Hand-over note after the visit to the wafer-tool builder

They build 300 mm process tools and need a FOUP load port for the front wall. An operator or overhead hoist sets down a sealed pod of 25 wafers (9 kg full, its door 1 kg). The port docks it, opens it into the tool's clean space, and closes it again.

**Volume and price:** 400 a year. They will pay about €9,500, so our factory cost must stay under €5,500.

**Fixed interfaces**
- SEMI E15.1, E57, E62, E63 and E84. Load height 900 mm, adjustable ±10. Pod advance 70 mm.
- Ports stand at 505 mm pitch, each 470 ±1 mm wide. Nothing may reach more than 100 mm behind the wall.
- In front of the pod, nothing stands over 25 mm above the pins' datum.
- From the tool: 24 V DC, 5 A at most, and vacuum of −60 to −80 kPa. There is no compressed air.

**What it must do**
- Hold the pod down with at least 40 N, on retaining lips 3 to 7 mm above datum.
- Turn both door keys 90°, with 1.7 N m available at each.
- Take both doors clear of the opening, so that the tool's robot can reach every wafer. They must stay where they are if power fails.
- Open within 15 s of the button.
- Stop docking if a hand enters the gap.
- Show eight status lamps.

**Handling and surroundings:** at most 60 kg, and one person must be able to roll it to the tool. Clean room, 15 to 30 °C, wiped with diluted isopropanol. The tool's slight overpressure must sweep particles away from the wafers.

**Our means:** milling, turning, sheet metal, welding and clean assembly in house. Suppliers for forging, die, sand and investment casting, extrusion, moulding, sheet forming, rubber, springs, gears, coatings, circuit boards and motion parts.

# The design

**What the numbers ask for**

1. *Loads.* The full pod weighs 9 kg, about 90 N. Before docking its centre of mass is 195 mm ahead of the plate's front, a moment of 90 × 0.195 = 17.6 N m. The lift carries at most about 12 kg by estimate, or 120 N.

2. *Space.* The 100 mm behind the wall is the hardest limit. A door hinged at its lower edge would sweep its full 319 mm height into the tool. The door therefore moves straight back 40 mm, then straight down 360 mm, which leaves its top 46 mm below the opening.

**A wall that is also the frame**

3. *Port plate.* A sheet front on a welded frame has no depth for the pod-rim recess, and needs pads machined after welding. I use one aluminium tooling plate, 470 wide and 19 thick. The recess is 16 deep, so its 3 mm floor lies flush with the door. Two ribs, 12 × 27, stiffen the plate and hold that floor by screws.

4. *Door gap.* The door is 365 × 307 with 1 mm of air all round. Its rear flange overlaps the opening with a 0.5 mm gap, so air leaves through a narrow, bent path.

**Carrying and docking the pod**

5. *Shelf.* A sand-cast A356 tub has gussets, rail pads and screw lugs in one piece. Milling it from solid would cut away most of the block; die-casting tools are too dear for 400 a year. Walls are 7 mm with 1° draft. Four M6 screws hold it, in pairs 98 mm apart: the pod pulls each upper one with 17.6 / 0.098 / 2 = 90 N.

6. *Dock axis.* Two size 12 rails and a stepper with an 8 mm lead screw move the stage 70 mm. Four posts join it to the saddle through a slot in the deck, so the drive stays covered. Three hardened 17-4PH pins, each with a fine thread and lock nut, level the pod.

7. *Hold-down.* A rigid hook would suit one lip height. Mine is driven through a spring giving 75 to 120 N, 20 mm from the pivot. The roller is 30.6 mm sideways of the pivot on the lowest lip and 19.3 on the highest: 75 × 20 / 30.6 = 49 N, and 120 × 20 / 19.3 = 124 N, before friction. The crank stops at dead centre, so holding needs no current.

8. *Hand in the gap.* One light beam rises beside the pod, crosses above it between two mirrors and comes down the other side.

**Opening the door with one motor**

9. *Keys.* Two motors would need two drives and could fall out of step. One gear motor, belt and screw push a link rod 44 mm; slotted levers turn both keys. The rod gives 0.07 × 30/16 × 2π/0.002 × 0.45 ≈ 185 N. It runs 22 mm from the key axes, so the least torque, at mid-turn, is 185 / 2 × 0.022 = 2.0 N m each before friction. The keys' 1 mm thread draws the pod's door in by 0.25 mm.

10. *Grip.* Two 52 mm EPDM cups hold the door. At −60 kPa each pulls about 0.06 × π/4 × 50² = 118 N, against a 10 N door. Hollow registration pins bring the vacuum.

**Lifting within 100 mm**

11. *Carriage.* It runs partly through a slot in the plate, with a sheet liner closing the front below the shelf. This uses depth ahead of the wall.

12. *Lift drive.* A motor directly under the screw would reach 77 + 28 = 105 mm. A 1:1 belt puts it beside the column, with its rear at 75 mm. The 12 × 4 ball screw gives 2π × 0.19 / 0.004 × 0.85 = 254 N. It can run backwards, so the motor has a 0.5 N m brake.

13. *Column.* Two 6063 extrusions form the column, with milled rail seats. The door's middle is 270 mm above the middle of the guide blocks. The moment of a 60 N push loads each block with 60 × 270 / 43 / 2 = 188 N, against a 1.86 kN rating.

**Rolling and levelling**

14. Two wheels and two ball castors carry the port, leaning about 6° forward. Three M12 feet then lift it upright, leaving the wheels 17.5 mm off the floor at nominal height.

**Making 400 a year**

- *Port plate, door, arms, motor brackets:* milled aluminium, nickel-plated, anodised or bare. Pockets get corner radii for the cutter.
- *Shelf and nose covers, foot:* 3 mm ABS, thermoformed and routed. Cheap tools suit the price; the shapes need 1.5° draft.
- *Lower cover, boxes, liner, flags:* laser-cut and bent sheet, with holes near bends drilled afterwards.
- *Pins, stage posts, key bushes, rollers:* turned from bar.
- *Cups:* moulded rubber, with the mould parting at the lip.
- *Bought:* motors, rails, screws, bearings, belts, sensors, valve, wheels, feet and connectors.

**Order of assembly**

1. Fit ribs, lamps, sensors and the wheeled base to the plate.
2. Build the door with cups, keys, rod, latch drive and centre cover.
3. Build column, belt case and carriage; add arms and door, screw the unit to the plate and centre the door on its four arm screws.
4. Fit controller and connectors.
5. Build the shelf with rails, clamp, drive, cover and nose. Screw it on, then add trims, deck, stage and hook.
6. Finish the wiring, fit the door's two boxes, the foot and the lower cover, level the pins and run the cycle.

**Check against the brief**

| Target | Verdict |
|---|---|
| Standard interfaces | Drawn to the named standards; to be gauged, and the E84 signals tried with a hoist |
| Load height 900 ±10 | Met by the three feet before bolting: 10 lower, the wheels keep 17.5 − 10 = 7.5 mm; 10 higher, the feet's thread still ends 112 − 90 = 22 mm above the base. Open once bolted: the upper M8 bolts have only 0.5 mm of play, so the tool must be levelled to match. Its builder has yet to confirm that; if he can't, the upper bolts' holes must become upright slots, and the middle bolts' slots, which now allow about ±5 mm, must be longer |
| Width 470 ±1 | Met: 470, with a general tolerance of ±0.8; at 505 pitch that leaves at least 34 mm between ports |
| Reach 100 behind wall | Met: the column's face is rearmost, at 98. Its M4 screws and grease plugs are countersunk, as button heads would end at 98 + 2.2 = 100.2 |
| 25 above datum in front | Met: stage lid ends 0.5 below datum |
| Pod advance 70 | Met: 70 |
| Hold-down 40 N, lips 3 to 7 | 49 N or more before friction, lips 2.6 to 7.9; to be tested |
| Keys 90°, 1.7 N m each | 90°; 2.0 N m before friction, about 1.8 after; to be tested |
| Doors clear of the opening | Met: their tops end at least 46 mm below it |
| Doors stay put without power | Brake holds about 2π × 0.5 / 0.004 = 785 N, before screw losses; in and out, only friction and the motor's detent hold them, and if the cups lose their vacuum, the turned keys must hold the pod's door; to be tested. If the doors drift, the retract motor needs a brake |
| Open in 15 s | 0.6 + 1.4 + 6.3 + 0.7 + 2.4 = 11.4 s without ramps and waits; to be tested |
| Hand in gap | Beam covers both sides and top; to be tested |
| Eight lamps | Met: 2 × 4 lenses |
| 24 V, 5 A | About 4.2 A estimated; to be tested |
| Vacuum −60 to −80 kPa | Grip is ample at −60; leaks to be tested |
| 60 kg, rolled by one person | About 50 kg estimated; to be weighed and tried |
| Clean room, 15 to 30 °C, wiping | Drives are boxed or below the wafers; particles, the outward air flow, wiping and running at 15 and 30 °C to be tested |
| Cost under €5,500 | Not costed; one key motor, formed covers and a sand casting serve it, but parts and hours must be added up before release |

Trade-offs I accept:
- The slim column lets the door move about 0.9 mm under 60 N, by estimate.
- Taking off the shelf means parting five connectors.

One thing I don't accept, and count as missed: on its feet the port tips toward the tool after a few degrees, and could fall on whoever installs it. Before release it needs a support that holds it upright whenever it stands on its feet unbolted. It has to bear on the floor behind the wall or hold on to the tool's frame, so the tool's builder must first say what is free there; then its reach, fixing and strength have to be worked out. The model doesn't have this support yet.

design.py (build123d, millimetres) builds the pieces and their assembly, and ends with product, the parts list, where each made piece names the folder of its shop programs. Its other words: bodies: what moves as one, the first standing still; joins: how the copies of a body hold; joints: a tree, each at 0 in the pose drawn; after: joints that move first; stops: copies that meet at the end of a range; loops: pins that close a linkage; couples: gears, screws, belts and cables; springs: their two ends; order: each copy with the way it comes from, and how far; show: about six seconds of the product at work; stands: false if it is held, hung or bolted down; mounted: what a wall, door or bench holds; along: threaded on before the wire is fixed; in_place: wound, tied or threaded where it sits; carries: the load of its use; yearly: how many are made in a year; spec: the ratings, loads, sizes and flows of such a product; drives: what moves each axis; tools: tool points with their payload; unit: two parts of one bought reducer or screw; harnesses: wires and cables with their ends, holds and runs, cut to length; tolerances: datums, sizes and fits that matter, by piece. Part 1 of 6:

FILE: design.py
"""300 mm FOUP load port. +x points into the tool, +y to the operator's left; x = 0 is the tool's wall, z = 0 the fab floor."""

import functools
import math
from typing import NamedTuple

from build123d import *


X, Y, Z, ORIGIN = Vector(1, 0, 0), Vector(0, 1, 0), Vector(0, 0, 1), Vector(0, 0, 0)
SIDES = (1, -1)  # left, right
CUT = Mode.SUBTRACT

# Standard faces: SEMI E15.1 load height, E57 kinematic coupling, E62 port door
LOAD_HEIGHT = 900
FACE_X, POD_TO_FACE = -3, 166
DOOR_W, DOOR_H, DOOR_R, DOOR_Z = 365, 307, 20, LOAD_HEIGHT + 166.5
KEY_Y, KEY_STEM, KEY_HEAD_L, KEY_HEAD_T, KEY_NECK = 129, 5, 13, 4, 5
REG_Y, REG_Z, REG_D, REG_PROUD = 70, 105, 9, 11
KC_PINS, KC_D, KC_H, KC_APEX, KC_FLANK = [(80, 115), (80, -115), (-120, 0)], 12, 13, 14.5, 10

# Travels
DOCK, RETRACT, LIFT, KEY_TURN, HOOK_SWING, HOOK_GIVE, PLUNGE, BUTTON_PUSH, SWITCH_SWING = 70, 40, 360, 90, 28, 12, 4, 2, 12
CRANK_TURN = 180 + HOOK_SWING  # from dead centre to dead centre

# Port plate
PLATE_W, PLATE_T, PLATE_TOP, PLATE_FOOT, PLATE_EDGE, PLATE_CORNER = 470, 19, 1386, 92, 1.5, 0.5
TONGUE_W, TONGUE_H = 368, 10
FRONT = -PLATE_T
DOOR_GAP = 1
RECESS_W, RECESS_Z, RECESS_R, RECESS_ANGLE = 434, (884, 1254), 42, 30
SLOT_W, SLOT_Z = 156, (390, 868)
WINDOW_Y, WINDOW_Z = (-178, -66), (220, 330)
MOUNT_Y, MOUNT_Z, MOUNT_SEAT_D, MOUNT_SEAT, MOUNT_BORE, MOUNT_HOLE = 215, 1357, 27, 9, 13, 9  # SEMI E63 upper bolts, M8
JACK_Y, JACK_Z, JACK_D = 197, 1367, 6
CATCH_AT, CATCH_W, CATCH_T, CATCH_PITCH = Vector(FRONT, 219, 759), 20, 10, 48
CATCH_WINDOW_W, CATCH_WINDOW_Z = 16, (741, 765)
TRIM_AT, TRIM_W, TRIM_H, TRIM_T, TRIM_HORN, TRIM_TOE = Vector(FRONT, PLATE_W / 2, RECESS_Z[0]), 18, 374, 13, 42, 32
RIB_AT, RIB_L, RIB_W, RIB_H, RIB_SLOPE = Vector(0, 195, 262), 1017, 12, 27, 21
RIB_NOTCH_Z, RIB_NOTCH = {1: 751, -1: 505}, (12, 22)
SCORE_Y, SCORE_Z = (93, 162), 515

# Lamps
LAMP_Z, LAMP_FIRST, LAMP_PITCH = 1298, 42.5, 41
LAMP_YS = [side * (LAMP_FIRST + k * LAMP_PITCH) for side in SIDES for k in range(4)[::-side]]
LAMP_RECESS, PANEL, OVERLAY = (444, 71, 4), (438, 66, 3), (426, 61)
OVERLAY_END, FILM_T, TAPE_T = 41, 0.5, 0.5
PANEL_AT = Vector(FRONT + LAMP_RECESS[2], 0, LAMP_Z)
LENS_D, LENS_H, LENS_SPIGOT = 31, 7, 26
LAMP_BOARD, LAMP_POCKET, LAMP_BOSS = (370, 26), (376, 30, 7), 1.5
LAMP_BOARD_AT = PANEL_AT + X * (LAMP_POCKET[2] - LAMP_BOSS)
HATCH_AT, HATCH = Vector(0, 0, 1281), (88, 38, 1)
STRIP_AT, STRIP = Vector(0, 100, 1252), (174, 12, 1.5)  # stiff enough to tumble
BEAM_ZS, BEAM = (1251, 876), (8, 22, 12)
BOARD_T = 1.6

# Base and foot
BASE_AT, BASE_T, BASE_W, BASE_HEEL, BASE_TOE_W, BASE_L = Vector(FRONT, 0, 68), 12, 409, 132, 348, 336
SIDE_AT, SIDE_T, SIDE_L, SIDE_H = Vector(FRONT, 194, BASE_AT.Z + BASE_T), 12, 112, 104
AXLE_AT, AXLE_D, AXLE_L = Vector(-56, 0, 55), 12, 378
WHEEL_Y, WHEEL_D, WHEEL_W, WHEEL_TREAD, WHEEL_PLAY = 160, 75, 25, 5, 0.5
COLLAR_D, COLLAR_W = 22, 10
COLLAR_Y = WHEEL_Y - (WHEEL_W + COLLAR_W) / 2 - WHEEL_PLAY
AXLE_BLOCK, AXLE_BLOCK_PITCH = (60, 14, 28), 40
AXLE_BLOCK_Y = WHEEL_Y + (WHEEL_W + AXLE_BLOCK[1]) / 2 + WHEEL_PLAY
CASTOR_X, CASTOR_Y, CASTOR_D, CASTOR_H, CASTOR_BALL, CASTOR_STEM = -300, 125, 24, 25, 15, 8
SOCKET_AT, SOCKET, SOCKET_BORE = Vector(FRONT, 0, 103), (28, 64, 24), 16
ADJUSTER_D, ADJUSTER_L, ADJUSTER_PAD, ADJUSTER_HEX, ADJUSTER_NUT, ADJUSTER_PITCH = 12, 112, (40, 10), (17, 18), (18, 6), 1.75
ADJUSTER_ATS = [Vector(-29, 120), Vector(-29, -120), Vector(-160, 0)]  # round the centre of mass
FOOT_AT, FOOT_W, FOOT_HEEL, FOOT_HEEL_R, FOOT_HEEL_EDGE = Vector(FRONT, 0, 190), 410, 136, 16, 5
TOE_W, TOE_L, TOE_R, TOE_EDGE, TOE_BLEND, FOOT_H = 349, 336.5, 48, 9, 3, 155
TOE_TOP = [(-100, -6), (-178, -11, 28), (-214, -54, 22), (-350, -68)]
FOOT_SKIRT = [(1, -112), (-16, -112, 5.5), (-16, -148, 6), (-122, -149, 20), (-142, -142, 20), (-205, -129, 60), (-350, -129)]
FORM_T, FORM_DRAFT, TRIM_PLAY, GLUE_LINE = 3, 1.5, 0.3, 0.2
FORM_SLOPE = math.tan(math.radians(FORM_DRAFT))

# Lower cover and what it hides
COVER_AT, COVER_W, COVER_D, COVER_H, COVER_T, COVER_R = Vector(FRONT, 0, 191), 384, 128, 614, 1.2, 9
COVER_LIP, COVER_LIP_H, HANGER_Y, HANGER_ZS, HANGER_DROP = 36, 505, 168, (476, 678), 9
HANGER_HEAD, HANGER_NECK, COVER_NOTCH = 9, 6, (12, 32)
POST_AT, POST_W, POST_H, POST_FOOT, POST_T = Vector(FRONT - COVER_D + COVER_T, 0, BASE_AT.Z + BASE_T), 40, 225, 34, 3
LINER_AT, LINER_W, LINER_D, LINER_H, LINER_LIP, SHEET_T = Vector(FRONT, 0, 388), 168, 56, 358, 20, 1.5
CONTROL_BOARD, CONTROL_PITCH, STANDOFF = (160, 220), (130, 100), 10
LIFT_PEGS_AT, PEG_D, PEG_PITCH = Vector(75.4, -52), 3, 4.7  # the lift socket's pegs
CONTROL_AT = Vector(FRONT - LINER_D - STANDOFF, 0, 570)

# Shelf
SHELF_AT, SHELF_W, SHELF_L, SHELF_H, SHELF_R, SHELF_EDGE = Vector(FRONT, 0, RECESS_Z[0]), 396, 380, 145, 50, 9
SHELF_SKIRT = [(1, -142), (-185, -129, 6), (-214, -92, 11), (-376, -76), (-390, -76)]
DECK_AT, DECK, DECK_R, DECK_LEDGE = Vector(-210, 0, SHELF_AT.Z), (330, 358, 3), 45, 14
DECK_SLOT_X, DECK_SLOT_W, DECK_TAIL_X, DECK_TAIL_W = (-280, -138), 62, -90, 30
FRAME_AT, FRAME_W, FRAME_L, FRAME_H, FRAME_R, FRAME_WALL, FRAME_DRAFT = Vector(FRONT, 0, 815), 380, 373, 63, 44, 7, 1
FRAME_FLOOR, FRAME_PAD, FRAME_DROP, FRAME_GUSSET, FRAME_POST, FRAME_LEG = 6, 8, 60, 210, (40, 23), 22
FRAME_LUG, SPOT_D, SPOT_DEPTH, CAST_STOCK, CAST_R = 11, 16, 2.5, 3, 3
TIE_AT, TIE = Vector(-52, 0, FRAME_AT.Z + FRAME_H), (12, 360, 10)
GUARD_AT, GUARD_L, GUARD_H, GUARD_T, GUARD_PAD, GUARD_R = Vector(-119.5, 211, 843), 174, 78, 6, (11.5, 34), 8
GUARD_PITCH, GUARD_SCREW_Z = 101, 15
BOSS_D, BOSS_L = 14, GUARD_AT.Y - GUARD_PAD[0] - FRAME_W / 2 + SPOT_DEPTH
NOSE_AT, NOSE_W, NOSE_L, NOSE_H, NOSE_R, NOSE_EDGE, NOSE_TILT = Vector(-417, 0, 809), 272, 74, 60, 50, 4.5, 15
NOSE_RIM, NOSE_BROW = 7, 5  # round the overlay
SPACER_T, SPACER_SPIGOT, NOSE_PORT, NOSE_PORT_Y, NOSE_PORT_Z = 15.5, 10, 16, (18, 40), 32
NOSE_SCREW_Y, NOSE_SCREW_ZS, INSERT_D, INSERT_L = 65, (830, 856), 6, 9
BUTTON_X, BUTTON_Y, BUTTON, BUTTON_HOLE = -34, -92, (24, 18), 16
BUTTON_ON = Location(Vector(BUTTON_X, BUTTON_Y, NOSE_H + BUTTON_X * math.tan(math.radians(NOSE_TILT))), (0, -NOSE_TILT, 0))
PIGTAIL_AT, PIGTAIL_WAY, PIGTAIL, PIGTAIL_HOLE = Vector(-420, 70, 762), Vector(0, 0.4, -1).normalized(), (12, 7, 14), Vector(-15, 55, 0)


class Rail(NamedTuple):
    """A miniature profile rail and its block."""
    size: float
    high: float
    pitch: float
    sink: float
    top: float
    gap: float
    block_w: float
    block_l: float
    steel_l: float
    holes: tuple
    deep: float


RAIL_9, RAIL_12 = Rail(9, 6.5, 20, 3.5, 10, 2, 20, 28.9, 18.9, (10, 15), 3), Rail(12, 8, 25, 4.5, 13, 3, 27, 34.7, 21.7, (15, 20), 3.5)

# Bought drives
STEPPER, STEPPER_L, STEPPER_PITCH, STEPPER_PILOT, STEPPER_SCREW, STEPPER_LEAD = 42.3, 34, 31, 22, 8, 8
NUT_FLANGE, NUT_FLANGE_T, NUT_BARREL, NUT_L, NUT_CIRCLE = 22, 3.5, 10.2, 15, 16
GEARED_WALL, GEARED_WEB, GEARED_RECESS, SHAFT_FLAT = 3, 1.6, 20, 0.5
SERVO, SERVO_L, SERVO_PITCH, SERVO_PILOT, SERVO_FLANGE, SERVO_SHAFT, SERVO_REACH = 56.4, 100, 47.14, 38.1, 5, 8, 21
BUFFER_D, BUFFER_H, BUFFER_STUD, BUFFER_STUD_L = 10, 8, 4, 5
SHAFT_KEY, SHAFT_KEY_L, SHAFT_KEY_EDGE, SHAFT_KEY_SEAT, SHAFT_KEY_AT = 2, 10, 0.2, 1.2, 7  # DIN 6885 A; its middle lies so far into the pulley


class Geared(NamedTuple):
    """A planetary gear motor with a flat on its shaft."""
    d: float
    gearbox: float
    can: float
    shaft: float
    reach: float
    flat_l: float
    boss: float
    circle: float
    screw: float
    deep: float

    def holes(self, middle, step, across):
        return grid(middle, step * self.circle / math.sqrt(2), across * self.circle / math.sqrt(2))


LATCH_GEARED, CLAMP_GEARED = Geared(22, 18.1, 32, 4, 12, 8, 12, 17, 2.5, 4), Geared(28, 33, 38, 6, 13, 9, 16, 22, 3, 5)


class Pulley(NamedTuple):
    """A flanged toothed pulley and its belt."""
    teeth: int
    pitch: float
    d: float
    depth: float
    face: float
    flange: float
    flange_t: float
    hub: float
    hub_l: float
    bore: float
    screw: float
    belt_w: float
    belt_t: float


GT2, HTD3 = Pulley(30, 2, 18.59, 0.75, 7, 22, 1, 16, 7, 4, 3, 6, 0.63), Pulley(24, 3, 22.16, 1.2, 10.3, 26, 1.2, 16, 7.5, 8, 4, 9, 1.18)
GT2_PINION = GT2._replace(teeth=16, d=9.68, flange=13, hub=13)

# Stage, about the pod's axis
STAGE_AT = Vector(FACE_X - POD_TO_FACE - DOCK, 0, LOAD_HEIGHT - 3)
STAGE_X, STAGE_W, STAGE_T, STAGE_R = (-188, 151), 256, 6, 50
STAGE_SLOT_X, STAGE_SLOT_W, STAGE_HOLES, STAGE_EYE_AT = (42, 99), 12, [(-91, 70), (-122, 30)], Vector(-97, 30)
LID_AT, LID, LID_PITCH, LID_EYES = STAGE_AT + X * -159, (62, 122, 2.5), (40, 112), (-22, 12.5, 8)
KC_THREAD, KC_STEM, KC_ADJUST = 8, 11, 1
DOCK_RAIL_Y, DOCK_RAIL_L, DOCK_BLOCKS = 60, 184, 79
DOCK_RAIL_AT = Vector(STAGE_AT.X + DOCK / 2, DOCK_RAIL_Y, FRAME_AT.Z + FRAME_PAD)
SADDLE_AT, SADDLE, SADDLE_TAIL = Vector(STAGE_AT.X, 0, DOCK_RAIL_AT.Z + RAIL_12.top), (112, 160, 8), (104, 64)
SADDLE_TOP = SADDLE_AT.Z + SADDLE[2]
PILLAR_PITCH, PILLAR_D, PILLAR_L = 44, 12, STAGE_AT.Z - STAGE_T - SADDLE_TOP
DOCK_MOTOR_AT, DOCK_SCREW_L = Vector(-300, -107, 856), 150
BRACKET_T, BRACKET_W, BRACKET_FOOT, NUT_BLOCK_T = 6, 46, 24, 12
DOCK_NUT_AT = Vector(STAGE_AT.X - NUT_BLOCK_T / 2, DOCK_MOTOR_AT.Y, DOCK_MOTOR_AT.Z)
HOUSING_AT, HOUSING_D, HOUSING_H, HOUSING_PROUD = STAGE_AT - Z * STAGE_T, 34, 18, 2.5
PLUNGERS = {"Presence plunger": (0, 5), "Seating plunger": (-28, 12)}  # x, diameter
PLUNGER_TOP, PLUNGER_COLLAR, PLUNGER_STEM, PLUNGER_ROOF = 14, 3, 3, 3
PLUNGER_TAIL = 4.5  # the stem ends so far below the housing, just short of its light beam
SPRING_D, SPRING_WIRE, SPRING_COILS, SPRING_FREE, SPRING_L = 6, 0.45, 7, 16, HOUSING_H - PLUNGER_ROOF - PLUNGER_COLLAR
STAGE_BOARD_X, STAGE_BOARD_W, SOLDER_RELIEF = (-38, 16), 30, (14, 1.6)
HOOK_AT, HOOK_T, HOOK_W, HOOK_KNEE, HOOK_PLAY = Vector(-175, 0, 855), 10, 14, (27, 41), 0.2  # the clamp's sizes count from this pivot
PIVOT_BUSH, PIVOT_L, CRANK_BUSH = (6, 8, 10), 40, (12, 14, 10)  # bore, outside, length
JAW_AT, JAW_W, JAW_H, JAW_T, JAW_SEAT, JAW_THROAT = Vector(21, 0, 50), 24, 8, 6, 4, 12
TIP_AT, TIP_D, TIP_L, TIP_PIN = Vector(-3, 0, 59.5), 7, 14, 3
ROCKER_Y, ROCKER_T, ROCKER_L = HOOK_T / 2 + HOOK_PLAY, 8, 35
ROCKER_LUG_Y, ROCKER_FORK, ROCKER_FORK_Z, ROCKER_HEEL, ROCKER_HEEL_Z = -9, 4, (13, 28), 19, (9, 18)
DRAW_AT, DRAW_D, DRAW_WIRE, DRAW_COILS, DRAW_FREE, DRAW_L = Vector(-HOOK_W / 2 - ROCKER_FORK, 0, 20), 10, 1.6, 9, 32, 25  # the clamp's spring
CRANK_THROW, CRANK_D, CRANK_T, CRANK_PIN = 6, 19, 4, 5
CLAMP_SOLE, CLAMP_X, CLAMP_POST_X, CLAMP_WALL = 3, (-19, 40), (-8, 11), 14
CLAMP_MOTOR_AT = HOOK_AT + Vector(CRANK_THROW / math.tan(math.radians(HOOK_SWING / 2)), 32, CRANK_THROW)
CRANK_AT = CLAMP_MOTOR_AT - Y * (CLAMP_WALL + 2 * HOOK_PLAY)

# Port door, about the middle of its face
DOOR_AT, DOOR_T, DOOR_FLANGE, DOOR_STEP, DOOR_SKIN, DOOR_WEB = Vector(FACE_X, 0, DOOR_Z), 12, (374, 319), 3.5, 7, 4.5
DOOR_BACK, DOOR_FLOOR = FACE_X + DOOR_T, FACE_X + DOOR_SKIN
CUP_D, CUP_BORE, CUP_SEAT, CUP_T, CUP_LIP, CUP_EDGE, CUP_PROUD = 52, 9.7, 3, 1.5, 10, 0.8, 2
REG_THREAD, REG_PILOT, REG_PILOT_L, REG_RUN_OUT, REG_COLLAR, REG_COLLAR_T, CUP_SQUEEZE = 8, 10, 2.5, 1.2, 15, 1.3, 0.35
CORD, CUP_RING, PAD_RING, PAD_RING_Z = 2.5, 58, 22, 120
CORD_PROUD, CORD_GROOVE = 0.25, 2.9
DOOR_HOLES = [(176, 0, 4), (-176, 0, 4), (30, -116, 6)]
DOOR_POCKETS = [[(-72, 46), (62, 46), (62, 82), (48, 94), (48, 116), (62, 128), (62, 153), (-62, 153), (-62, 116), (-72, 116)],
                [(96, 88), (180, 88), (180, 153), (75, 153), (75, 128), (96, 110)],
                [(-180, 88), (-82, 88), (-82, 153), (-180, 153)],
                [(-46, -152), (46, -152), (46, -36), (-46, -36)],
                [(-152, -152), (-84, -152), (-84, -138), (-152, -138)],
                [(126, -152), (152, -152), (152, -138), (126, -138)]]
SWITCH_AT, SWITCH, SWITCH_PIVOT = DOOR_AT + Vector(DOOR_T, 72, -3), (7.5, 12.8, 5.8), Vector(-9, 5, 0)
STOP_AT, STOP, STOP_Z, STOP_PITCH = Vector(DOOR_BACK, 165, 924), (6, 22), (-24, 7), 12
STOP_TIP = Vector(0, STOP_AT.Y, 904)
MAPPER_HOLE_AT, MAPPER_BOSS_AT, MAPPER_BOSS = Vector(DOOR_BACK, 68.5, 1214), Vector(DOOR_BACK, 168, 1171), 10  # for a wafer mapper, which is an option
BOX_AT, BOX, BOX_PITCH = Vector(DOOR_BACK, 130, 1043), (96, 216, 35), 200
CENTRE_AT, CENTRE, CENTRE_PITCH = Vector(DOOR_BACK, 0, 1071.5), (162, 77), (74, 67)
KEY_AT, KEY_SHAFT, KEY_THREAD, KEY_LEAD, BUSH_D = Vector(DOOR_FLOOR, KEY_Y, DOOR_Z), 6, 6, 1, 16
MOUNT_W, MOUNT_SPAN, MOUNT_HEEL = 28, (-22, 12), 10
SUPPORT_T, SUPPORT_H, KEY_BLOCK_T, ADJUST_D, ADJUST_T, ADJUST_CIRCLE = 5.5, 13, 8, 24, 7, 16
MOUNT_H = SUPPORT_H + KEY_BLOCK_T
LEVER_X, LEVER_T, LEVER_W, LEVER_PIN, CROSS_PIN = 6, 6, 14, 5, 2.5
ROLLER_D, ROLLER_L, ROLLER_FLOAT = 8, 7.5, 0.4
ROD_RISE, ROD_W, ROD_T, ROD_PLAY = 22, 16, 4, 0.2
LATCH = 2 * ROD_RISE * math.tan(math.radians(KEY_TURN / 2))
ROD_AT = Vector(DOOR_FLOOR + ROD_PLAY, LATCH / 2, DOOR_Z + ROD_RISE)
VANE_AT, VANE_W = Vector(DOOR_FLOOR, -105, ROD_AT.Z + 19), 10  # the rod's vane for the key sensors
GUIDE_AT, GUIDE = Vector(DOOR_FLOOR, 87.5, ROD_AT.Z), (8, 6, 34)
LATCH_NUT_AT, LATCH_NUT_D, LATCH_NUT_L, LATCH_NUT_FLAT = Vector(17, 121 + LATCH / 2, DOOR_Z + 60), 10, 12, 4
LATCH_SCREW, LATCH_LEAD, LATCH_SPARE, LATCH_BLOCK_T, LATCH_BLOCK_PITCH, LATCH_BELT_C = 6, 2, 0.75, 7, 20, 108
LATCH_ENDS = (LATCH_NUT_AT.Y + LATCH_NUT_L / 2 + LATCH_SPARE, LATCH_NUT_AT.Y - LATCH - LATCH_NUT_L / 2 - LATCH_SPARE)
LATCH_BLOCK_ATS = [Vector(LATCH_NUT_AT.X, y, LATCH_NUT_AT.Z) for y in LATCH_ENDS]
LATCH_PULLEY_AT = LATCH_BLOCK_ATS[0] + Y * (LATCH_BLOCK_T + 1)
LATCH_MOTOR_AT = LATCH_PULLEY_AT - Y * (GEARED_WALL + 1) - Z * LATCH_BELT_C
LATCH_FOOT, LATCH_FOOT_PITCH, LATCH_TAKE_UP = 49, 41, 1.5
DOOR_BOARD_AT, DOOR_BOARD, DOOR_BOARD_PITCH = Vector(DOOR_FLOOR + STANDOFF, BOX_AT.Y, 972), (84, 40), 74
DOOR_CABLE_Y, DOOR_CABLE_D = 115, 5.4
HOSE_D, ELBOW_H, ELBOW_REACH = 4, 10, 17

# Lift column, about the ball screw's axis
CASE_AT, CASE_X, CASE_Y, CASE_H, CASE_ROOF = Vector(0, 0, 312), 90, (-54, 164), 25, 7
BELT_ROOM, PILOT_D, PILOT_H, PILOT_PLAY = 34, 28, 3, 0.05
COLUMN_AT, COLUMN_W, COLUMN_L, COLUMN_WALL = Vector(77, 0, CASE_AT.Z), 76, 541, 4
COLUMN_BACK, COLUMN_SEAT, COLUMN_LIP, COLUMN_RELIEF = 21, 13, 4, (16, 34)
CHANNEL_FRONT, CHANNEL_WEB, CHANNEL_LIP = -19, 3, -6
COLUMN_IN, COLUMN_ROOM = CHANNEL_FRONT + CHANNEL_WEB, COLUMN_W - 2 * COLUMN_WALL
HEAD_AT, HEAD_CAP, HEAD_PLUG = COLUMN_AT + Z * COLUMN_L, 4, 12
COLUMN_FOOT_H, HORN_H, HORN_W, STAY_H, CLAMP_T, CLAMP_GAP = 26, 66, 11, 74, 4, 0.3
LIFT_RAIL_AT, LIFT_RAIL_L, LIFT_BLOCK_ZS = Vector(COLUMN_AT.X + COLUMN_SEAT, 24.5, 610), 460, (775, 818)
LEDGE_Y, LEDGE_H, LEDGE_Z = LIFT_RAIL_AT.Y - RAIL_9.size / 2, 1, (33, COLUMN_L - 22)  # the rails' reference edges
BALL_D, BALL_LEAD, BALL_NUT_D, BALL_NUT_L, BALL_FLANGE, BALL_FLANGE_T, BALL_FLATS, BALL_CIRCLE = 12, 4, 24, 40, 40, 10, 30, 32
BALL_AT, BALL_JOURNAL, BALL_END = COLUMN_AT + Z * COLUMN_FOOT_H, 28, 20
BALL_L = HEAD_AT.Z - HEAD_PLUG - BALL_AT.Z
BEARING_7000, BEARING_608, BEARING_624, SPACER_RING = (10, 26, 8), (8, 22, 7), (4, 13, 5), 3
HEAD_SEAT = BEARING_608[1] + 0.01  # H7: the top bearing floats, as the pair in the foot locates the screw
LIFT_BELT_C, LIFT_BELT_ANGLE = 126, 104
SERVO_AT = COLUMN_AT + X.rotate(Axis.Z, LIFT_BELT_ANGLE) * LIFT_BELT_C
LIFT_PULLEY_DROP = BALL_JOURNAL - COLUMN_FOOT_H
SLIDE_T, SLIDE_EARS, SLIDE_PITCH, SLIDE_TRAVEL, SLIDE_R, SLIDE_PLAY = 5, (80, 30), 66, (-6, 1), 4, 0.3  # the motor's slide
CAN_AT, CAN = Vector(46, 122, CASE_AT.Z), (86, 78, 112)
CAN_PLATE_AT, CAN_PLATE = CAN_AT + Vector(0, CAN[1] / 2, 10), (25, 15)
LUG_AT, LUG = CAN_AT + Y * (CAN[1] / 2 - SHEET_T), (26, 8, 16)

# Carriage and arms
SLIDER_AT, SLIDER_H, SLIDER_T, SLIDER_X = Vector(COLUMN_AT.X, 0, 725), 108, 8, (-15, 14.5)
CHEEK_AT, CHEEK_X, CHEEK_H, CHEEK_T, WING_H = Vector(0, 70, 760), (-47, 97), 106, 6, 40
WING_SCREW_Z, WING_PITCH = 783, (18, 20)
FLOOR_AT, FLOOR_T, FLOOR_BACK = Vector(0, 0, CHEEK_AT.Z), 6, 56.5
RETRACT_RAIL_AT, RETRACT_RAIL_L, RETRACT_BLOCKS = Vector(25, CHEEK_AT.Y, 835), 118, 50
RETRACT_MOTOR_AT, RETRACT_SCREW_L = Vector(-26, 0, RETRACT_RAIL_AT.Z), 78
CROSSBAR_AT = Vector(-8, 0, RETRACT_RAIL_AT.Z)
ARM_T, ARM_W, ARM_TOP, ARM_KNEE, ARM_FOOT = 10, 23, 1030, (920, 892), (80, 40)
ARM_AT = Vector(RETRACT_RAIL_AT.X - RETRACT / 2, CHEEK_AT.Y - RAIL_9.top - ARM_T / 2, RETRACT_RAIL_AT.Z)
ARM_HOLE = 6.6  # the door shifts on its four screws until it is centred in the port
HOOD_AT, HOOD_W, HOOD_H, HOOD_TOP, HOOD_FOOT = Vector(FLOOR_BACK, 0, FLOOR_AT.Z), 86, 122, 44, 20
OUTRIGGER_AT, OUTRIGGER_T, OUTRIGGER_W = Vector(39, ARM_AT.Y + ARM_T / 2, CHEEK_AT.Z + CHEEK_H + 3), 2, 32
OUTRIGGER_REACH, OUTRIGGER_UP, OUTRIGGER_DOWN = 25, 19, 22

# Connectors and vacuum unit
SILL_AT, SILL_Y, SILL_D, SILL_T, SILL_LIP = Vector(FRONT, 0, 335), (-150, 42), 104, SHEET_T, 24
FITTINGS = {"Power inlet": (Vector(-99, -130, SILL_AT.Z), 16, 19, 7, 12),  # place, thread, flange, length below and above
            "Fuse holder": (Vector(-99, -98, SILL_AT.Z), 12, 15, 12, 28),
            "Vacuum inlet": (Vector(-58, -130, SILL_AT.Z), 12, 15, 12, 16)}
D_SUBS = {"Hand-over socket": (Vector(-99, -32, SILL_AT.Z + SILL_T), 47.04),  # SEMI E84, 25 pins; place, pitch of the jack screws
          "Host socket": (Vector(-99, 18, SILL_AT.Z + SILL_T), 25)}  # RS-232, 9 pins
D_SUB_H, D_SUB_END, D_SUB_CUT, D_SUB_CUT_END = 12, 8.7, 11.4, 4.5  # IEC 60807-3 cut-out, mounted from behind
JACK_POST_THREAD, JACK_POST_PITCH, JACK_POST_HEX, JACK_POST_HEAD, JACK_POST_STUD = 2.85, 0.635, 4.75, 4.5, 6  # 4-40 UNC jack posts
JACK_POST_ATS = [seat for at, pitch in D_SUBS.values() for seat in (at + Vector(0, side * pitch / 2, -SILL_T) for side in SIDES)]
EARTH_AT, RING_T = Vector(FRONT, -80, 374), 0.8
VALVE_AT, VALVE, VALVE_PORT, VALVE_EAR = Vector(FRONT, -130, 400), (62, 15, 90), 39, (3, 10)
GROMMET_BORE, GROMMET_HOLE, GROMMET_D, GROMMET_LIP = 7, 10, 14, 2

# Ways for wires
LAMP_WIRE_Y, LAMP_WIRE_Z, WIRE_GROOVE, WIRE_HOLE = (27, 197, 220.75), 1249.5, (4.5, 6), 6.5
HORN_WIRE_WAY = [(LAMP_WIRE_Y[1], STRIP_AT.Z), (LAMP_WIRE_Y[2] - 10, STRIP_AT.Z), (LAMP_WIRE_Y[2], STRIP_AT.Z - 10), (LAMP_WIRE_Y[2], STRIP_AT.Z - 32)]  # under the left trim
DOOR_HOLE_AT, DOOR_HOLE, CARRIAGE_HOLE_AT, CARRIAGE_HOLE = Vector(0, 178, 732), (14, 28), Vector(0, -136, 548), (20, 28)
CHEEK_HOLE_AT, CHEEK_HOLE = Vector(25, -CHEEK_AT.Y, 800), 14
DROP_AT, DROP, SIDE_HOLE_AT = Vector(-112, 145, FRAME_AT.Z), (44, 22), Vector(-100, FRAME_W / 2, 837)
CASE_HOLE_AT, SILL_HOLE_AT = Vector(81, 91, CASE_AT.Z - CASE_H), Vector(-55, -75, SILL_AT.Z)

# Sensors, cable ties and clips
PINCH_AT, PINCH_D, PINCH_L = TRIM_AT + Vector(-TRIM_T / 2, 5 - TRIM_TOE, 13), 4, 15
MIRROR_AT, MIRROR, MIRROR_WAY, MIRROR_ROOM = Vector(PINCH_AT.X, PINCH_AT.Y, 1248), (8, 10, 1), -Z.rotate(Axis.X, -45), 5.5
SENSOR_L, SENSOR_W, SENSOR_HOLE, SENSOR_GAP = 23, 8, 14, 1
FLAG_AT, FLAG_L, FLAG_H, FLAG_Y, FLAG_SLOT = Vector(CHEEK_X[0], -CHEEK_AT.Y - CHEEK_T / 2, 840), 25, 27, -56, 2
DOCK_FLAG_AT, DOCK_FLAG_W, DOCK_FLAG_Y = Vector(STAGE_AT.X + 18, -68, SADDLE_TOP), 20, -84
TIE_MOUNT, TIE_MOUNT_H, SPARE_MOUNT, SPARE_ATS = 12.5, 3.2, 28, [Vector(0, 139, 740), Vector(0, -157, 345)]
COVER_TIE_ATS, COVER_MOUNT_AT = [Vector(-67, COVER_W / 2, 413), Vector(-83, COVER_W / 2, 353)], Vector(-115, COVER_W / 2, 305)
CLIP_T, CLIP_W, CLIP_REACH, CLIP_BORES = 1.2, 9, 10, {"Cable clip": DOOR_CABLE_D, "Loom clip": 6.8, "Stage clip": 4.4, "Hose clip": HOSE_D}


def flip(point, side):
    point = Vector(point)
    return Vector(point.X, side * point.Y, point.Z)


def pair(at):
    return [flip(at, side) for side in SIDES]


def span(size, middle=0):
    return middle - size / 2, middle + size / 2


class Fixed(NamedTuple):
    """A small part on the face of a copy: its seat, the way the face looks, and the way its wires run."""
    on: str
    at: Vector
    up: Vector
    along: Vector


def clipped(on, hole, up, along):
    """A cable clip, by the place of its screw's hole."""
    return Fixed(on, Vector(hole) - along.cross(up) * CLIP_REACH, up, along)


SENSORS = {  # each looks out of its end face at steel that passes 1 mm off: a flag, a rail block, the link rod, the rocker
    **{name: Fixed("Shelf frame-1", Vector(x, DOCK_FLAG_Y - SENSOR_GAP, DOCK_RAIL_AT.Z), Z, -Y)
       for name, x in zip(("dock out", "dock in"), span(DOCK + DOCK_FLAG_W - SENSOR_W, DOCK_FLAG_AT.X + DOCK / 2))},
    **{name: Fixed("Cheek-2", flip(RETRACT_RAIL_AT, -1) + Vector((RETRACT + RETRACT_BLOCKS + RAIL_9.steel_l - SENSOR_W) / 2, 0, RAIL_9.block_w / 2 + SENSOR_GAP) * way, Y, Z * way)
       for name, way in (("door shut", -1), ("door back", 1))},
    "lift up": Fixed("Tie bar-1", TIE_AT + Vector((SENSOR_W - TIE[0]) / 2, FLAG_Y - SENSOR_GAP, -TIE[2]), -Z, -Y),
    "lift down": Fixed("Slot liner-1", Vector(FRONT - LINER_D + SHEET_T, FLAG_Y - SENSOR_GAP, FLAG_AT.Z - LIFT + SENSOR_W / 2), X, -Y),
    **{name: Fixed("Port door-1", VANE_AT + Vector(0, -travel, SENSOR_GAP), X, Z) for name, travel in (("keys home", 0), ("keys turned", LATCH))},
    "clamped": Fixed("Clamp bracket-1", HOOK_AT + Vector(6.5, ROCKER_LUG_Y - SENSOR_GAP, 14.5), Z, -Y),
}
TIES = {
    "door": Fixed("Port door-1", Vector(DOOR_BACK, DOOR_CABLE_Y, 922), X, Z),
    "key sensors": Fixed("Port door-1", Vector(DOOR_FLOOR, -92, 1122), X, Z),
    "cup hose": Fixed("Port door-1", Vector(DOOR_BACK, -REG_Y, 1022), X, Z),
    "sill": Fixed("Port plate-1", Vector(FRONT, -100, 858), -X, Y),
    **{name: Fixed("Shelf frame-1", Vector(x, y, FRAME_AT.Z + FRAME_FLOOR), Z, along) for name, x, y, along in (
        ("nose", -358, -45, Y), ("dock motor", -270, -150, X), ("shelf", -160, -150, X))},
    **{name: Fixed("Slot liner-1", Vector(FRONT - LINER_D, y, 732), -X, Z) for name, y in (("shelf trunk", -36), ("stage trunk", 5), ("lamp trunk", 36))},
}
CABLE_CLIPS = {
    "arm": clipped("Cable bracket-1", OUTRIGGER_AT + Vector(9, OUTRIGGER_REACH, -12), Y, -Z.rotate(Axis.Y, -5)),
    "door loop": clipped("Port plate-1", (0, 168, 686), X, -Z),
    "door inlet": clipped("Port plate-1", (FRONT, 142, 712), -X, -Y.rotate(Axis.X, 40)),
}
LOOM_CLIPS = {"carriage loop": clipped("Port plate-1", (0, -180, 503), X, -Z), "spare": clipped("Port door-1", MAPPER_BOSS_AT - Y * 2 * MAPPER_BOSS_AT.Y, X, -Z),
              "carriage": clipped("Cheek-2", (42, -CHEEK_AT.Y - CHEEK_T, 772), -Y, -Z)}
STAGE_CLIPS = {"saddle": clipped("Saddle-1", (STAGE_AT.X, 60, SADDLE_TOP), Z, X), "stage loop": clipped("Shelf frame-1", (-195, 140, FRAME_AT.Z + FRAME_FLOOR), Z, X)}
HOSE_CLIPS = {"cup hose": clipped("Centre cover-1", CENTRE_AT + Vector(SHEET_T, 0, CENTRE_PITCH[1] / 2), X, Y.rotate(Axis.X, 145))}
CLIPS = CABLE_CLIPS | LOOM_CLIPS | STAGE_CLIPS | HOSE_CLIPS
FIXED = {"End sensor": SENSORS, "Tie mount": TIES, "Cable clip": CABLE_CLIPS, "Loom clip": LOOM_CLIPS, "Stage clip": STAGE_CLIPS, "Hose clip": HOSE_CLIPS}

# Screws: pitch, clearance hole, and head diameter, head height and key by kind
CAP, BUTTON_HEAD, SUNK, GRUB = "ISO4762", "ISO7380", "ISO10642", "ISO4026"
PITCH = {2.5: 0.45, 3: 0.5, 4: 0.7, 5: 0.8, 6: 1, 8: 1.25}
CLEAR = {2.5: 2.9, 3: 3.4, 4: 4.5, 5: 5.5, 6: 6.6}
HEADS = {CAP: {2.5: (4.5, 2.5, 2), 3: (5.5, 3, 2.5), 4: (7, 4, 3), 5: (8.5, 5, 4), 6: (10, 6, 5)},
         BUTTON_HEAD: {2.5: (4.7, 1.3, 1.5), 3: (5.7, 1.65, 2), 4: (7.6, 2.2, 2.5), 5: (9.5, 2.75, 3)},
         SUNK: {3: (6.72, 1.86, 2), 4: (8.96, 2.48, 2.5), 6: (13.44, 3.72, 4)},
         GRUB: {3: (3, 0, 1.5), 4: (4, 0, 2)}}
WASHER = {3: (7, 0.5), 4: (9, 0.8), 5: (10, 1)}  # ISO 10673, captive on their screws: outside, thickness
DOWEL_ROOM, DOWEL_PLAY, DOWEL_SLOT, PIN_PRESS, DRILL_POINT = 2, 0.02, 2, 0.02, 0.3


class Screws(NamedTuple):
    """A set of like screws: the way their heads face, and the middles of their seats."""
    kind: str
    d: float
    length: float
    out: Vector
    seats: list
    mirrored: bool = False

    def each(self):
        return [(flip(seat, side), flip(self.out, side)) for side in (SIDES if self.mirrored else (1,)) for seat in self.seats]


def row(middle, step, count=2):
    return [Vector(middle) + step * (k - (count - 1) / 2) for k in range(count)]


def grid(middle, step, across, counts=(2, 2)):
    return [point for line in row(middle, step, counts[0]) for point in row(line, across, counts[1])]


def both_halves(edge):
    """An outline that is symmetric about its first axis, from the corners of one half."""
    return edge + [(u, -v, *r) for u, v, *r in edge[::-1]]


def under(skirt):
    """The outline of what is trimmed off below a cover's edge."""
    return [*skirt, (skirt[-1][0], -2 * FOOT_H), (skirt[0][0], -2 * FOOT_H)]


def rail_holes(rail, length):
    return int((length - 10) // rail.pitch) + 1


def rail_seats(rail, length, at, along, up):
    return row(at + up * (rail.high - rail.sink), along * rail.pitch, rail_holes(rail, length))


def block_seats(rail, blocks, along, up, grip):
    return [seat for at in blocks for seat in grid(at + up * (rail.top + grip), along * rail.holes[0], up.cross(along) * rail.holes[1])]


def clip_screws(length, *names):
    return Screws(BUTTON_HEAD, 3, length, CLIPS[names[0]].up, [at + along.cross(up) * CLIP_REACH + up * 2 * CLIP_T for _, at, up, along in map(CLIPS.get, names)])


DOCK_BLOCK_ATS = row(DOCK_RAIL_AT - X * DOCK / 2, X * DOCK_BLOCKS)
RETRACT_BLOCK_ATS = row(RETRACT_RAIL_AT - X * RETRACT / 2, X * RETRACT_BLOCKS)
LIFT_BLOCK_ATS = [Vector(LIFT_RAIL_AT.X, LIFT_RAIL_AT.Y, z) for z in LIFT_BLOCK_ZS]
BLOCK_WAY_Y, BLOCK_WAY_R = LIFT_RAIL_AT.Y + RAIL_9.block_w / 2 + 0.5, 6  # the column's lips are milled back beside the rails
BLOCK_WAY_Z = span(LIFT_RAIL_L, LIFT_RAIL_AT.Z - COLUMN_AT.Z)
FOOT_SCREW_Z = BASE_AT.Z + BASE_T / 2
FOOT_GROWTH = (FOOT_AT.Z - FOOT_SCREW_Z) * FORM_SLOPE + 0.1
BUFFERS = {
    "Dock buffer": Screws("", BUFFER_STUD, BUFFER_STUD_L, Z, row(DOCK_RAIL_AT - Y * BUFFER_D, X * (DOCK + DOCK_BLOCKS + RAIL_12.block_l + BUFFER_D)), True),
    "Retract buffer": Screws("", BUFFER_STUD, BUFFER_STUD_L, -Y, row(RETRACT_RAIL_AT, X * (RETRACT + RETRACT_BLOCKS + RAIL_9.block_l + BUFFER_D)), True),
    "Top buffer": Screws("", BUFFER_STUD, BUFFER_STUD_L, -Z, [HEAD_AT + Vector(-2.5, 20, -HEAD_PLUG)], True),
    "Bottom buffer": Screws("", BUFFER_STUD, BUFFER_STUD_L, Z, [CASE_AT + Vector(28, 15, STAY_H)], True),
}
SCREWS = {
    "Rib screw": Screws(CAP, 4, 30, X, [(RIB_H - 5, RIB_AT.Y, z) for z in (310, 475, 690, 870)], True),
    "Recess screw": Screws(SUNK, 3, 10, -X, [(FACE_X, RIB_AT.Y, z) for z in (946, 1165)], True),
    "Trim screw": Screws(CAP, 3, 16, -X, row(TRIM_AT + Vector(3.5 - TRIM_T, -TRIM_W / 2, TRIM_H / 2), Z * 114, 4), True),
    "Mount block screw": Screws(CAP, 6, 20, -X, row(CATCH_AT - X * (CATCH_T - 2), Z * CATCH_PITCH), True),
    "Socket screw": Screws(CAP, 5, 25, X, row((-6, 0, SOCKET_AT.Z), Y * 44)),
    "Lamp board screw": Screws(BUTTON_HEAD, 3, 6, -X, [LAMP_BOARD_AT + Vector(-BOARD_T, LAMP_FIRST + k * LAMP_PITCH, 0) for k in (0.5, 2.5)], True),
    "Lamp panel screw": Screws(CAP, 3, 12, X, [*row((-5.5, 84, LAMP_Z), Z * 43), (-5.5, 202, LAMP_Z + 5)], True),
    "Hatch screw": Screws(BUTTON_HEAD, 3, 6, X, row(HATCH_AT + Vector(HATCH[2], 0, -13), Y * 76)),
    "Wire strip screw": Screws(BUTTON_HEAD, 3, 8, X, row(STRIP_AT + Vector(STRIP[2], 0, 2.5), Y * 160)),
    "Beam sensor screw": Screws(CAP, 3, 12, X, [seat for z in BEAM_ZS for seat in row((BEAM[0] - 1, 0, z), Y * 15)]),
    "Side plate screw": Screws(CAP, 6, 25, -Z, row((FRONT - SIDE_L / 2, SIDE_AT.Y, BASE_AT.Z), X * 64), True),
    "Base screw": Screws(CAP, 6, 25, X, [(-7, SIDE_AT.Y, z) for z in (102, 177)], True),
    "Axle block screw": Screws(CAP, 5, 35, -Z, row((AXLE_AT.X, AXLE_BLOCK_Y, BASE_AT.Z - AXLE_BLOCK[2] + 2), X * AXLE_BLOCK_PITCH), True),
    "Axle set screw": Screws(GRUB, 4, 10, -Z, [AXLE_AT + Vector(0, AXLE_BLOCK_Y, -AXLE_D / 2 - 10)], True),
    "Collar set screw": Screws(GRUB, 4, 5, -Z, [AXLE_AT + Vector(0, COLLAR_Y, -AXLE_D / 2 - 5)], True),
    "Cover post screw": Screws(CAP, 4, 12, Z, row(POST_AT + Vector(POST_FOOT - 10, 0, POST_T), Y * 22)),
    "Foot side screw": Screws(BUTTON_HEAD, 4, 10, Y, [(-95, FOOT_W / 2 + FOOT_GROWTH, FOOT_SCREW_Z), (-285, TOE_W / 2 + FOOT_GROWTH, FOOT_SCREW_Z)], True),
    "Foot front screw": Screws(BUTTON_HEAD, 4, 10, -X, [(FRONT - TOE_L - FOOT_GROWTH, 110, FOOT_SCREW_Z)], True),
    "Lower cover screw": Screws(BUTTON_HEAD, 4, 8, -X, [(FRONT - COVER_D, 0, z) for z in (218, 290)]),
    "Liner screw": Screws(BUTTON_HEAD, 4, 10, -X, row(LINER_AT + Vector(-SHEET_T, LINER_W / 2 + LINER_LIP - 8, LINER_H / 2), Z * 150, 3), True),
    "Standoff screw": Screws(BUTTON_HEAD, 3, 5, X, grid(CONTROL_AT + X * (STANDOFF + SHEET_T), Y * CONTROL_PITCH[0], Z * CONTROL_PITCH[1], (2, 3))),
    "Controller screw": Screws(BUTTON_HEAD, 3, 6, -X, grid(CONTROL_AT - X * BOARD_T, Y * CONTROL_PITCH[0], Z * CONTROL_PITCH[1], (2, 3))),
    "Shelf screw": Screws(SUNK, 6, 35, X, [(0, 176, z) for z in (768, 866)], True),
    "Tie bar screw": Screws(SUNK, 4, 20, Z, [TIE_AT + Y * (TIE[1] / 2 - 7)], True),
    "Deck screw": Screws(SUNK, 3, 12, Z, [*grid(DECK_AT, X * (DECK[0] - DECK_LEDGE), Y * 127, (2, 3)), *grid(DECK_AT, X * 166, Y * (DECK[1] - DECK_LEDGE))]),
    "Guard screw": Screws(CAP, 5, 25, Y, row(GUARD_AT + Vector(0, -5.5, GUARD_SCREW_Z), X * GUARD_PITCH), True),
    "Nose screw": Screws(CAP, 5, 25, X, [(FRONT - FRAME_L + FRAME_WALL + (FRAME_AT.Z + FRAME_H + CAST_STOCK + 5 - z) * math.tan(math.radians(FRAME_DRAFT)), NOSE_SCREW_Y, z) for z in NOSE_SCREW_ZS], True),
    "Nose floor screw": Screws(SUNK, 3, 10, -Z, row(NOSE_AT - X * SPACER_SPIGOT / 2, Y * 100, 3)),
    "Dock rail screw": Screws(CAP, 3, 8, Z, rail_seats(RAIL_12, DOCK_RAIL_L, DOCK_RAIL_AT, X, Z), True),
    "Saddle screw": Screws(CAP, 3, 8, Z, block_seats(RAIL_12, DOCK_BLOCK_ATS, X, Z, 5), True),
    "Stage post screw": Screws(SUNK, 4, 16, -Z, grid(SADDLE_AT, X * PILLAR_PITCH, Y * PILLAR_PITCH)),
    "Stage screw": Screws(SUNK, 4, 16, Z, grid(STAGE_AT, X * PILLAR_PITCH, Y * PILLAR_PITCH)),
    "Sensor housing screw": Screws(SUNK, 4, 16, Z, row(STAGE_AT, Y * PILLAR_PITCH)),
    "Stage board screw": Screws(BUTTON_HEAD, 3, 8, -Z, [HOUSING_AT + Vector(x, y, -HOUSING_H - BOARD_T) for x, y in ((11, 0), (-14, 7), (-14, -7))]),
    "Stage lid screw": Screws(SUNK, 3, 8, Z, grid(LID_AT + Z * LID[2], X * LID_PITCH[0], Y * LID_PITCH[1])),
    "Dock bracket screw": Screws(CAP, 4, 12, Z, row((DOCK_MOTOR_AT.X + BRACKET_FOOT - 8, DOCK_MOTOR_AT.Y, DOCK_RAIL_AT.Z + BRACKET_T), Y * 32)),
    "Dock motor screw": Screws(CAP, 3, 10, X, grid(DOCK_MOTOR_AT + X * BRACKET_T, Y * STEPPER_PITCH, Z * STEPPER_PITCH)),
    "Dock nut screw": Screws(CAP, 3, 16, X, row(DOCK_NUT_AT + X * NUT_BLOCK_T, Y * NUT_CIRCLE)),
    "Dock nut block screw": Screws(CAP, 4, 16, Z, row((STAGE_AT.X, -67, SADDLE_TOP + 9), Y * 14)),
    "Dock flag screw": Screws(BUTTON_HEAD, 3, 8, Z, row(DOCK_FLAG_AT + Z * (SHEET_T + WASHER[3][1]), X * 10)),
    "Clamp bracket screw": Screws(CAP, 4, 10, Z, [Vector(HOOK_AT.X + x, y, SADDLE_TOP + CLAMP_SOLE) for x, y in ((-13.5, 22), (-13.5, -22), (30, -22))]),
    "Clamp motor screw": Screws(BUTTON_HEAD, CLAMP_GEARED.screw, 16, -Y, CLAMP_GEARED.holes(CLAMP_MOTOR_AT - Y * (CLAMP_WALL - 2), X, Z)),
    "Draw screw, thread lock": Screws(CAP, 5, 40, -X, [HOOK_AT + DRAW_AT - X * (DRAW_L + WASHER[5][1])]),
    "Hook screw": Screws(SUNK, 4, 16, Z, [HOOK_AT + JAW_AT + Z * JAW_H]),
    "Key mount screw": Screws(CAP, 3, 25, X, row(KEY_AT + Vector(MOUNT_H, 0, MOUNT_SPAN[0] + MOUNT_HEEL / 2), Y * 18), True),
    "Adjusting nut screw": Screws(BUTTON_HEAD, 3, 12, X, row(KEY_AT + X * (MOUNT_H + ADJUST_T + WASHER[3][1]), Y * ADJUST_CIRCLE), True),
    "Rod guide screw": Screws(CAP, 3, 12, X, row(GUIDE_AT + X * GUIDE[0], Z * 26), True),
    "Latch carriage screw": Screws(CAP, 3, 20, X, row((DOOR_FLOOR + MOUNT_H, LATCH_NUT_AT.Y, LATCH_NUT_AT.Z - 12.5), Z * 7)),
    "Latch block screw": Screws(CAP, 3, 25, X, [seat for y, side in zip(LATCH_ENDS, SIDES) for seat in row((DOOR_FLOOR + MOUNT_H, y + side * LATCH_BLOCK_T / 2, LATCH_NUT_AT.Z), Z * LATCH_BLOCK_PITCH)]),
    "Latch nut set screw, thread lock": Screws(GRUB, 3, 4, Z, [LATCH_NUT_AT + Z * (LATCH_NUT_FLAT + 4)]),
    "Latch bracket screw": Screws(CAP, 3, 25, X, row((DOOR_FLOOR + MOUNT_H, LATCH_MOTOR_AT.Y - 2, LATCH_MOTOR_AT.Z), Z * LATCH_FOOT_PITCH)),
    "Latch motor screw": Screws(BUTTON_HEAD, LATCH_GEARED.screw, 5, Y, LATCH_GEARED.holes(LATCH_MOTOR_AT + Y * GEARED_WEB, X, Z)),
    "Door board screw": Screws(BUTTON_HEAD, 3, 6, X, row(DOOR_BOARD_AT + X * BOARD_T, Y * DOOR_BOARD_PITCH)),
    "Door box screw": Screws(BUTTON_HEAD, 3, 6, X, row(BOX_AT + X * BOX[2], Z * BOX_PITCH), True),

    "Centre cover screw": Screws(BUTTON_HEAD, 3, 6, X, [*grid(CENTRE_AT + X * SHEET_T, Y * 2 * CENTRE_PITCH[0], Z * CENTRE_PITCH[1]), CENTRE_AT + Vector(SHEET_T, 0, -CENTRE_PITCH[1] / 2)]),
    "Door stop screw": Screws(CAP, 3, 12, X, row(STOP_AT + X * STOP[0], Y * STOP_PITCH), True),
    "Stop set screw": Screws(GRUB, 3, 20, X, [STOP_TIP + X * 20], True),
    "Cable bracket screw": Screws(BUTTON_HEAD, 3, 8, Y, row(OUTRIGGER_AT + Vector(-5.5, OUTRIGGER_T, OUTRIGGER_UP - 6), X * 11)),
    "Arm clip screw": clip_screws(5, "arm"),
    "Door clip screw": clip_screws(8, "cup hose", "spare"),
    "Loop clip screw": clip_screws(8, "door loop", "carriage loop"),
    "Inlet clip screw": clip_screws(8, "door inlet"),
    "Cheek clip screw": clip_screws(8, "carriage"),
    "Saddle clip screw": clip_screws(8, "saddle"),
    "Shelf clip screw": clip_screws(8, "stage loop"),
    "Arm screw": Screws(CAP, 5, 30, X, [(DOOR_BACK + ARM_W, ARM_AT.Y, z) for z in (935, 1018)], True),
    "Arm foot screw": Screws(CAP, 3, 8, -Y, block_seats(RAIL_9, RETRACT_BLOCK_ATS, X, -Y, 5.5), True),
    "Crossbar screw": Screws(SUNK, 4, 20, Y, row(CROSSBAR_AT + Vector(NUT_BLOCK_T / 2, ARM_AT.Y + ARM_T / 2, 0), Z * 28), True),
    "Retract rail screw": Screws(CAP, 3, 8, -Y, rail_seats(RAIL_9, RETRACT_RAIL_L, RETRACT_RAIL_AT, X, -Y), True),
    "Retract bracket screw": Screws(CAP, 4, 12, Z, row((RETRACT_MOTOR_AT.X + BRACKET_FOOT - 8, 0, FLOOR_AT.Z + BRACKET_T), Y * 32)),
    "Retract motor screw": Screws(CAP, 3, 10, X, grid(RETRACT_MOTOR_AT + X * BRACKET_T, Y * STEPPER_PITCH, Z * STEPPER_PITCH)),
    "Retract nut screw": Screws(CAP, 3, 16, X, row(CROSSBAR_AT + X * NUT_BLOCK_T, Y * NUT_CIRCLE)),
    "Hood screw": Screws(BUTTON_HEAD, 4, 6, Z, row(HOOD_AT + Vector(8 - HOOD_FOOT, 0, SHEET_T), Y * 66)),
    "Cheek screw": Screws(CAP, 4, 16, Y, grid((COLUMN_AT.X, CHEEK_AT.Y + CHEEK_T, WING_SCREW_Z), X * WING_PITCH[0], Z * WING_PITCH[1]), True),
    "Carriage floor screw": Screws(SUNK, 3, 12, -Z, row((5, CHEEK_AT.Y + CHEEK_T / 2, FLOOR_AT.Z - FLOOR_T), X * 42, 3), True),
    "Lift rail screw": Screws(CAP, 3, 8, -X, rail_seats(RAIL_9, LIFT_RAIL_L, LIFT_RAIL_AT, Z, -X), True),
    "Slider screw": Screws(BUTTON_HEAD, 3, 8, -X, block_seats(RAIL_9, LIFT_BLOCK_ATS, Z, -X, 5.5), True),
    "Ball nut screw": Screws(CAP, 4, 20, -Z, [SLIDER_AT - Z * BALL_FLANGE_T + X.rotate(Axis.Z, angle) * BALL_CIRCLE / 2 for angle in (90, 135)], True),
    "Bearing clamp screw": Screws(SUNK, 3, 10, Z, row(BALL_AT + Vector(-1.5, 17, CLAMP_T), X * 18), True),
    "Column back screw": Screws(SUNK, 4, 16, X, [(COLUMN_AT.X + COLUMN_BACK, 21, z) for z in (COLUMN_AT.Z + 6, HEAD_AT.Z - HEAD_PLUG / 2)], True),
    "Column side screw": Screws(SUNK, 4, 12, Y, [COLUMN_AT + Vector(9, COLUMN_W / 2, z) for z in (32, 60)], True),
    "Channel screw": Screws(BUTTON_HEAD, 3, 10, Y, [(COLUMN_AT.X - 11, COLUMN_W / 2, z) for z in (COLUMN_AT.Z + 9, HEAD_AT.Z - HEAD_PLUG / 2)], True),
    "Back grease plug": Screws(SUNK, 4, 8, X, [(COLUMN_AT.X + COLUMN_BACK, 31.5, 587)], True),
    "Side grease plug": Screws(BUTTON_HEAD, 3, 4, Y, [(COLUMN_AT.X - 11, COLUMN_W / 2, z) for z in (542, 693)], True),
    "Column foot screw": Screws(CAP, 5, 16, -Z, [COLUMN_AT + Vector(-5, 27, -CASE_ROOF)], True),
    "Column stay screw": Screws(CAP, 5, 25, -X, [(COLUMN_AT.X + CHANNEL_FRONT - 10, (COLUMN_ROOM - HORN_W) / 2, CASE_AT.Z + z) for z in (20, 52)], True),
    "Stay plate screw": Screws(CAP, 6, 30, -X, [(FRONT, 12, CASE_AT.Z + z) for z in (12, 60)], True),
    "Belt case screw": Screws(CAP, 6, 30, -X, row((FRONT, sum(CASE_Y) / 2, CASE_AT.Z - CASE_H / 2), Y * 64, 4)),
    "Lift motor screw": Screws(CAP, 4, 10, Z, grid(SERVO_AT + Z * (SERVO_FLANGE + WASHER[4][1]), X * SERVO_PITCH, Y * SERVO_PITCH)),
    "Motor slide screw": Screws(CAP, 4, 16, Z, row(SERVO_AT + Z * WASHER[4][1], X * SLIDE_PITCH)),
    "Belt cover screw": Screws(BUTTON_HEAD, 3, 8, -Z, grid((CASE_X / 2 + 7, sum(CASE_Y) / 2, CASE_AT.Z - CASE_H - SHEET_T), X * 62, Y * 204)),
    "Lift pulley set screw": Screws(GRUB, HTD3.screw, 4, X, [at + Vector(HTD3.bore / 2 - SHAFT_KEY_SEAT + SHAFT_KEY + 4, 0, -LIFT_PULLEY_DROP - HTD3.hub_l / 2) for at in (COLUMN_AT, SERVO_AT)]),
    "Latch pulley set screw": Screws(GRUB, GT2.screw, 5, X, [LATCH_PULLEY_AT + Vector(GT2.bore / 2 - SHAFT_FLAT + 5, GT2.hub_l / 2, -drop) for drop in (0, LATCH_BELT_C)]),
    "Lug screw": Screws(CAP, 3, 25, -Z, row(LUG_AT + Vector(0, -LUG[1] / 2, 6 - CASE_H), X * 17)),
    "Motor cover screw": Screws(BUTTON_HEAD, 4, 10, Y, [CAN_PLATE_AT + Y * SHEET_T]),
    "Connector bracket screw": Screws(BUTTON_HEAD, 4, 10, -X, row(SILL_AT + Vector(-SILL_T, sum(SILL_Y) / 2, SILL_LIP - 9), Y * 76, 3)),
    "Earth screw": Screws(BUTTON_HEAD, 4, 10, -X, [EARTH_AT - X * RING_T]),
    "Valve screw": Screws(CAP, 3, 10, -X, row(VALVE_AT + Vector(-VALVE_EAR[0], 0, VALVE[2] / 2), Z * (VALVE[2] + VALVE_EAR[1]))),
    "Flag screw": Screws(BUTTON_HEAD, 3, 8, -X, row(FLAG_AT + Vector(-SHEET_T - WASHER[3][1], 0, 10), Z * 9)),
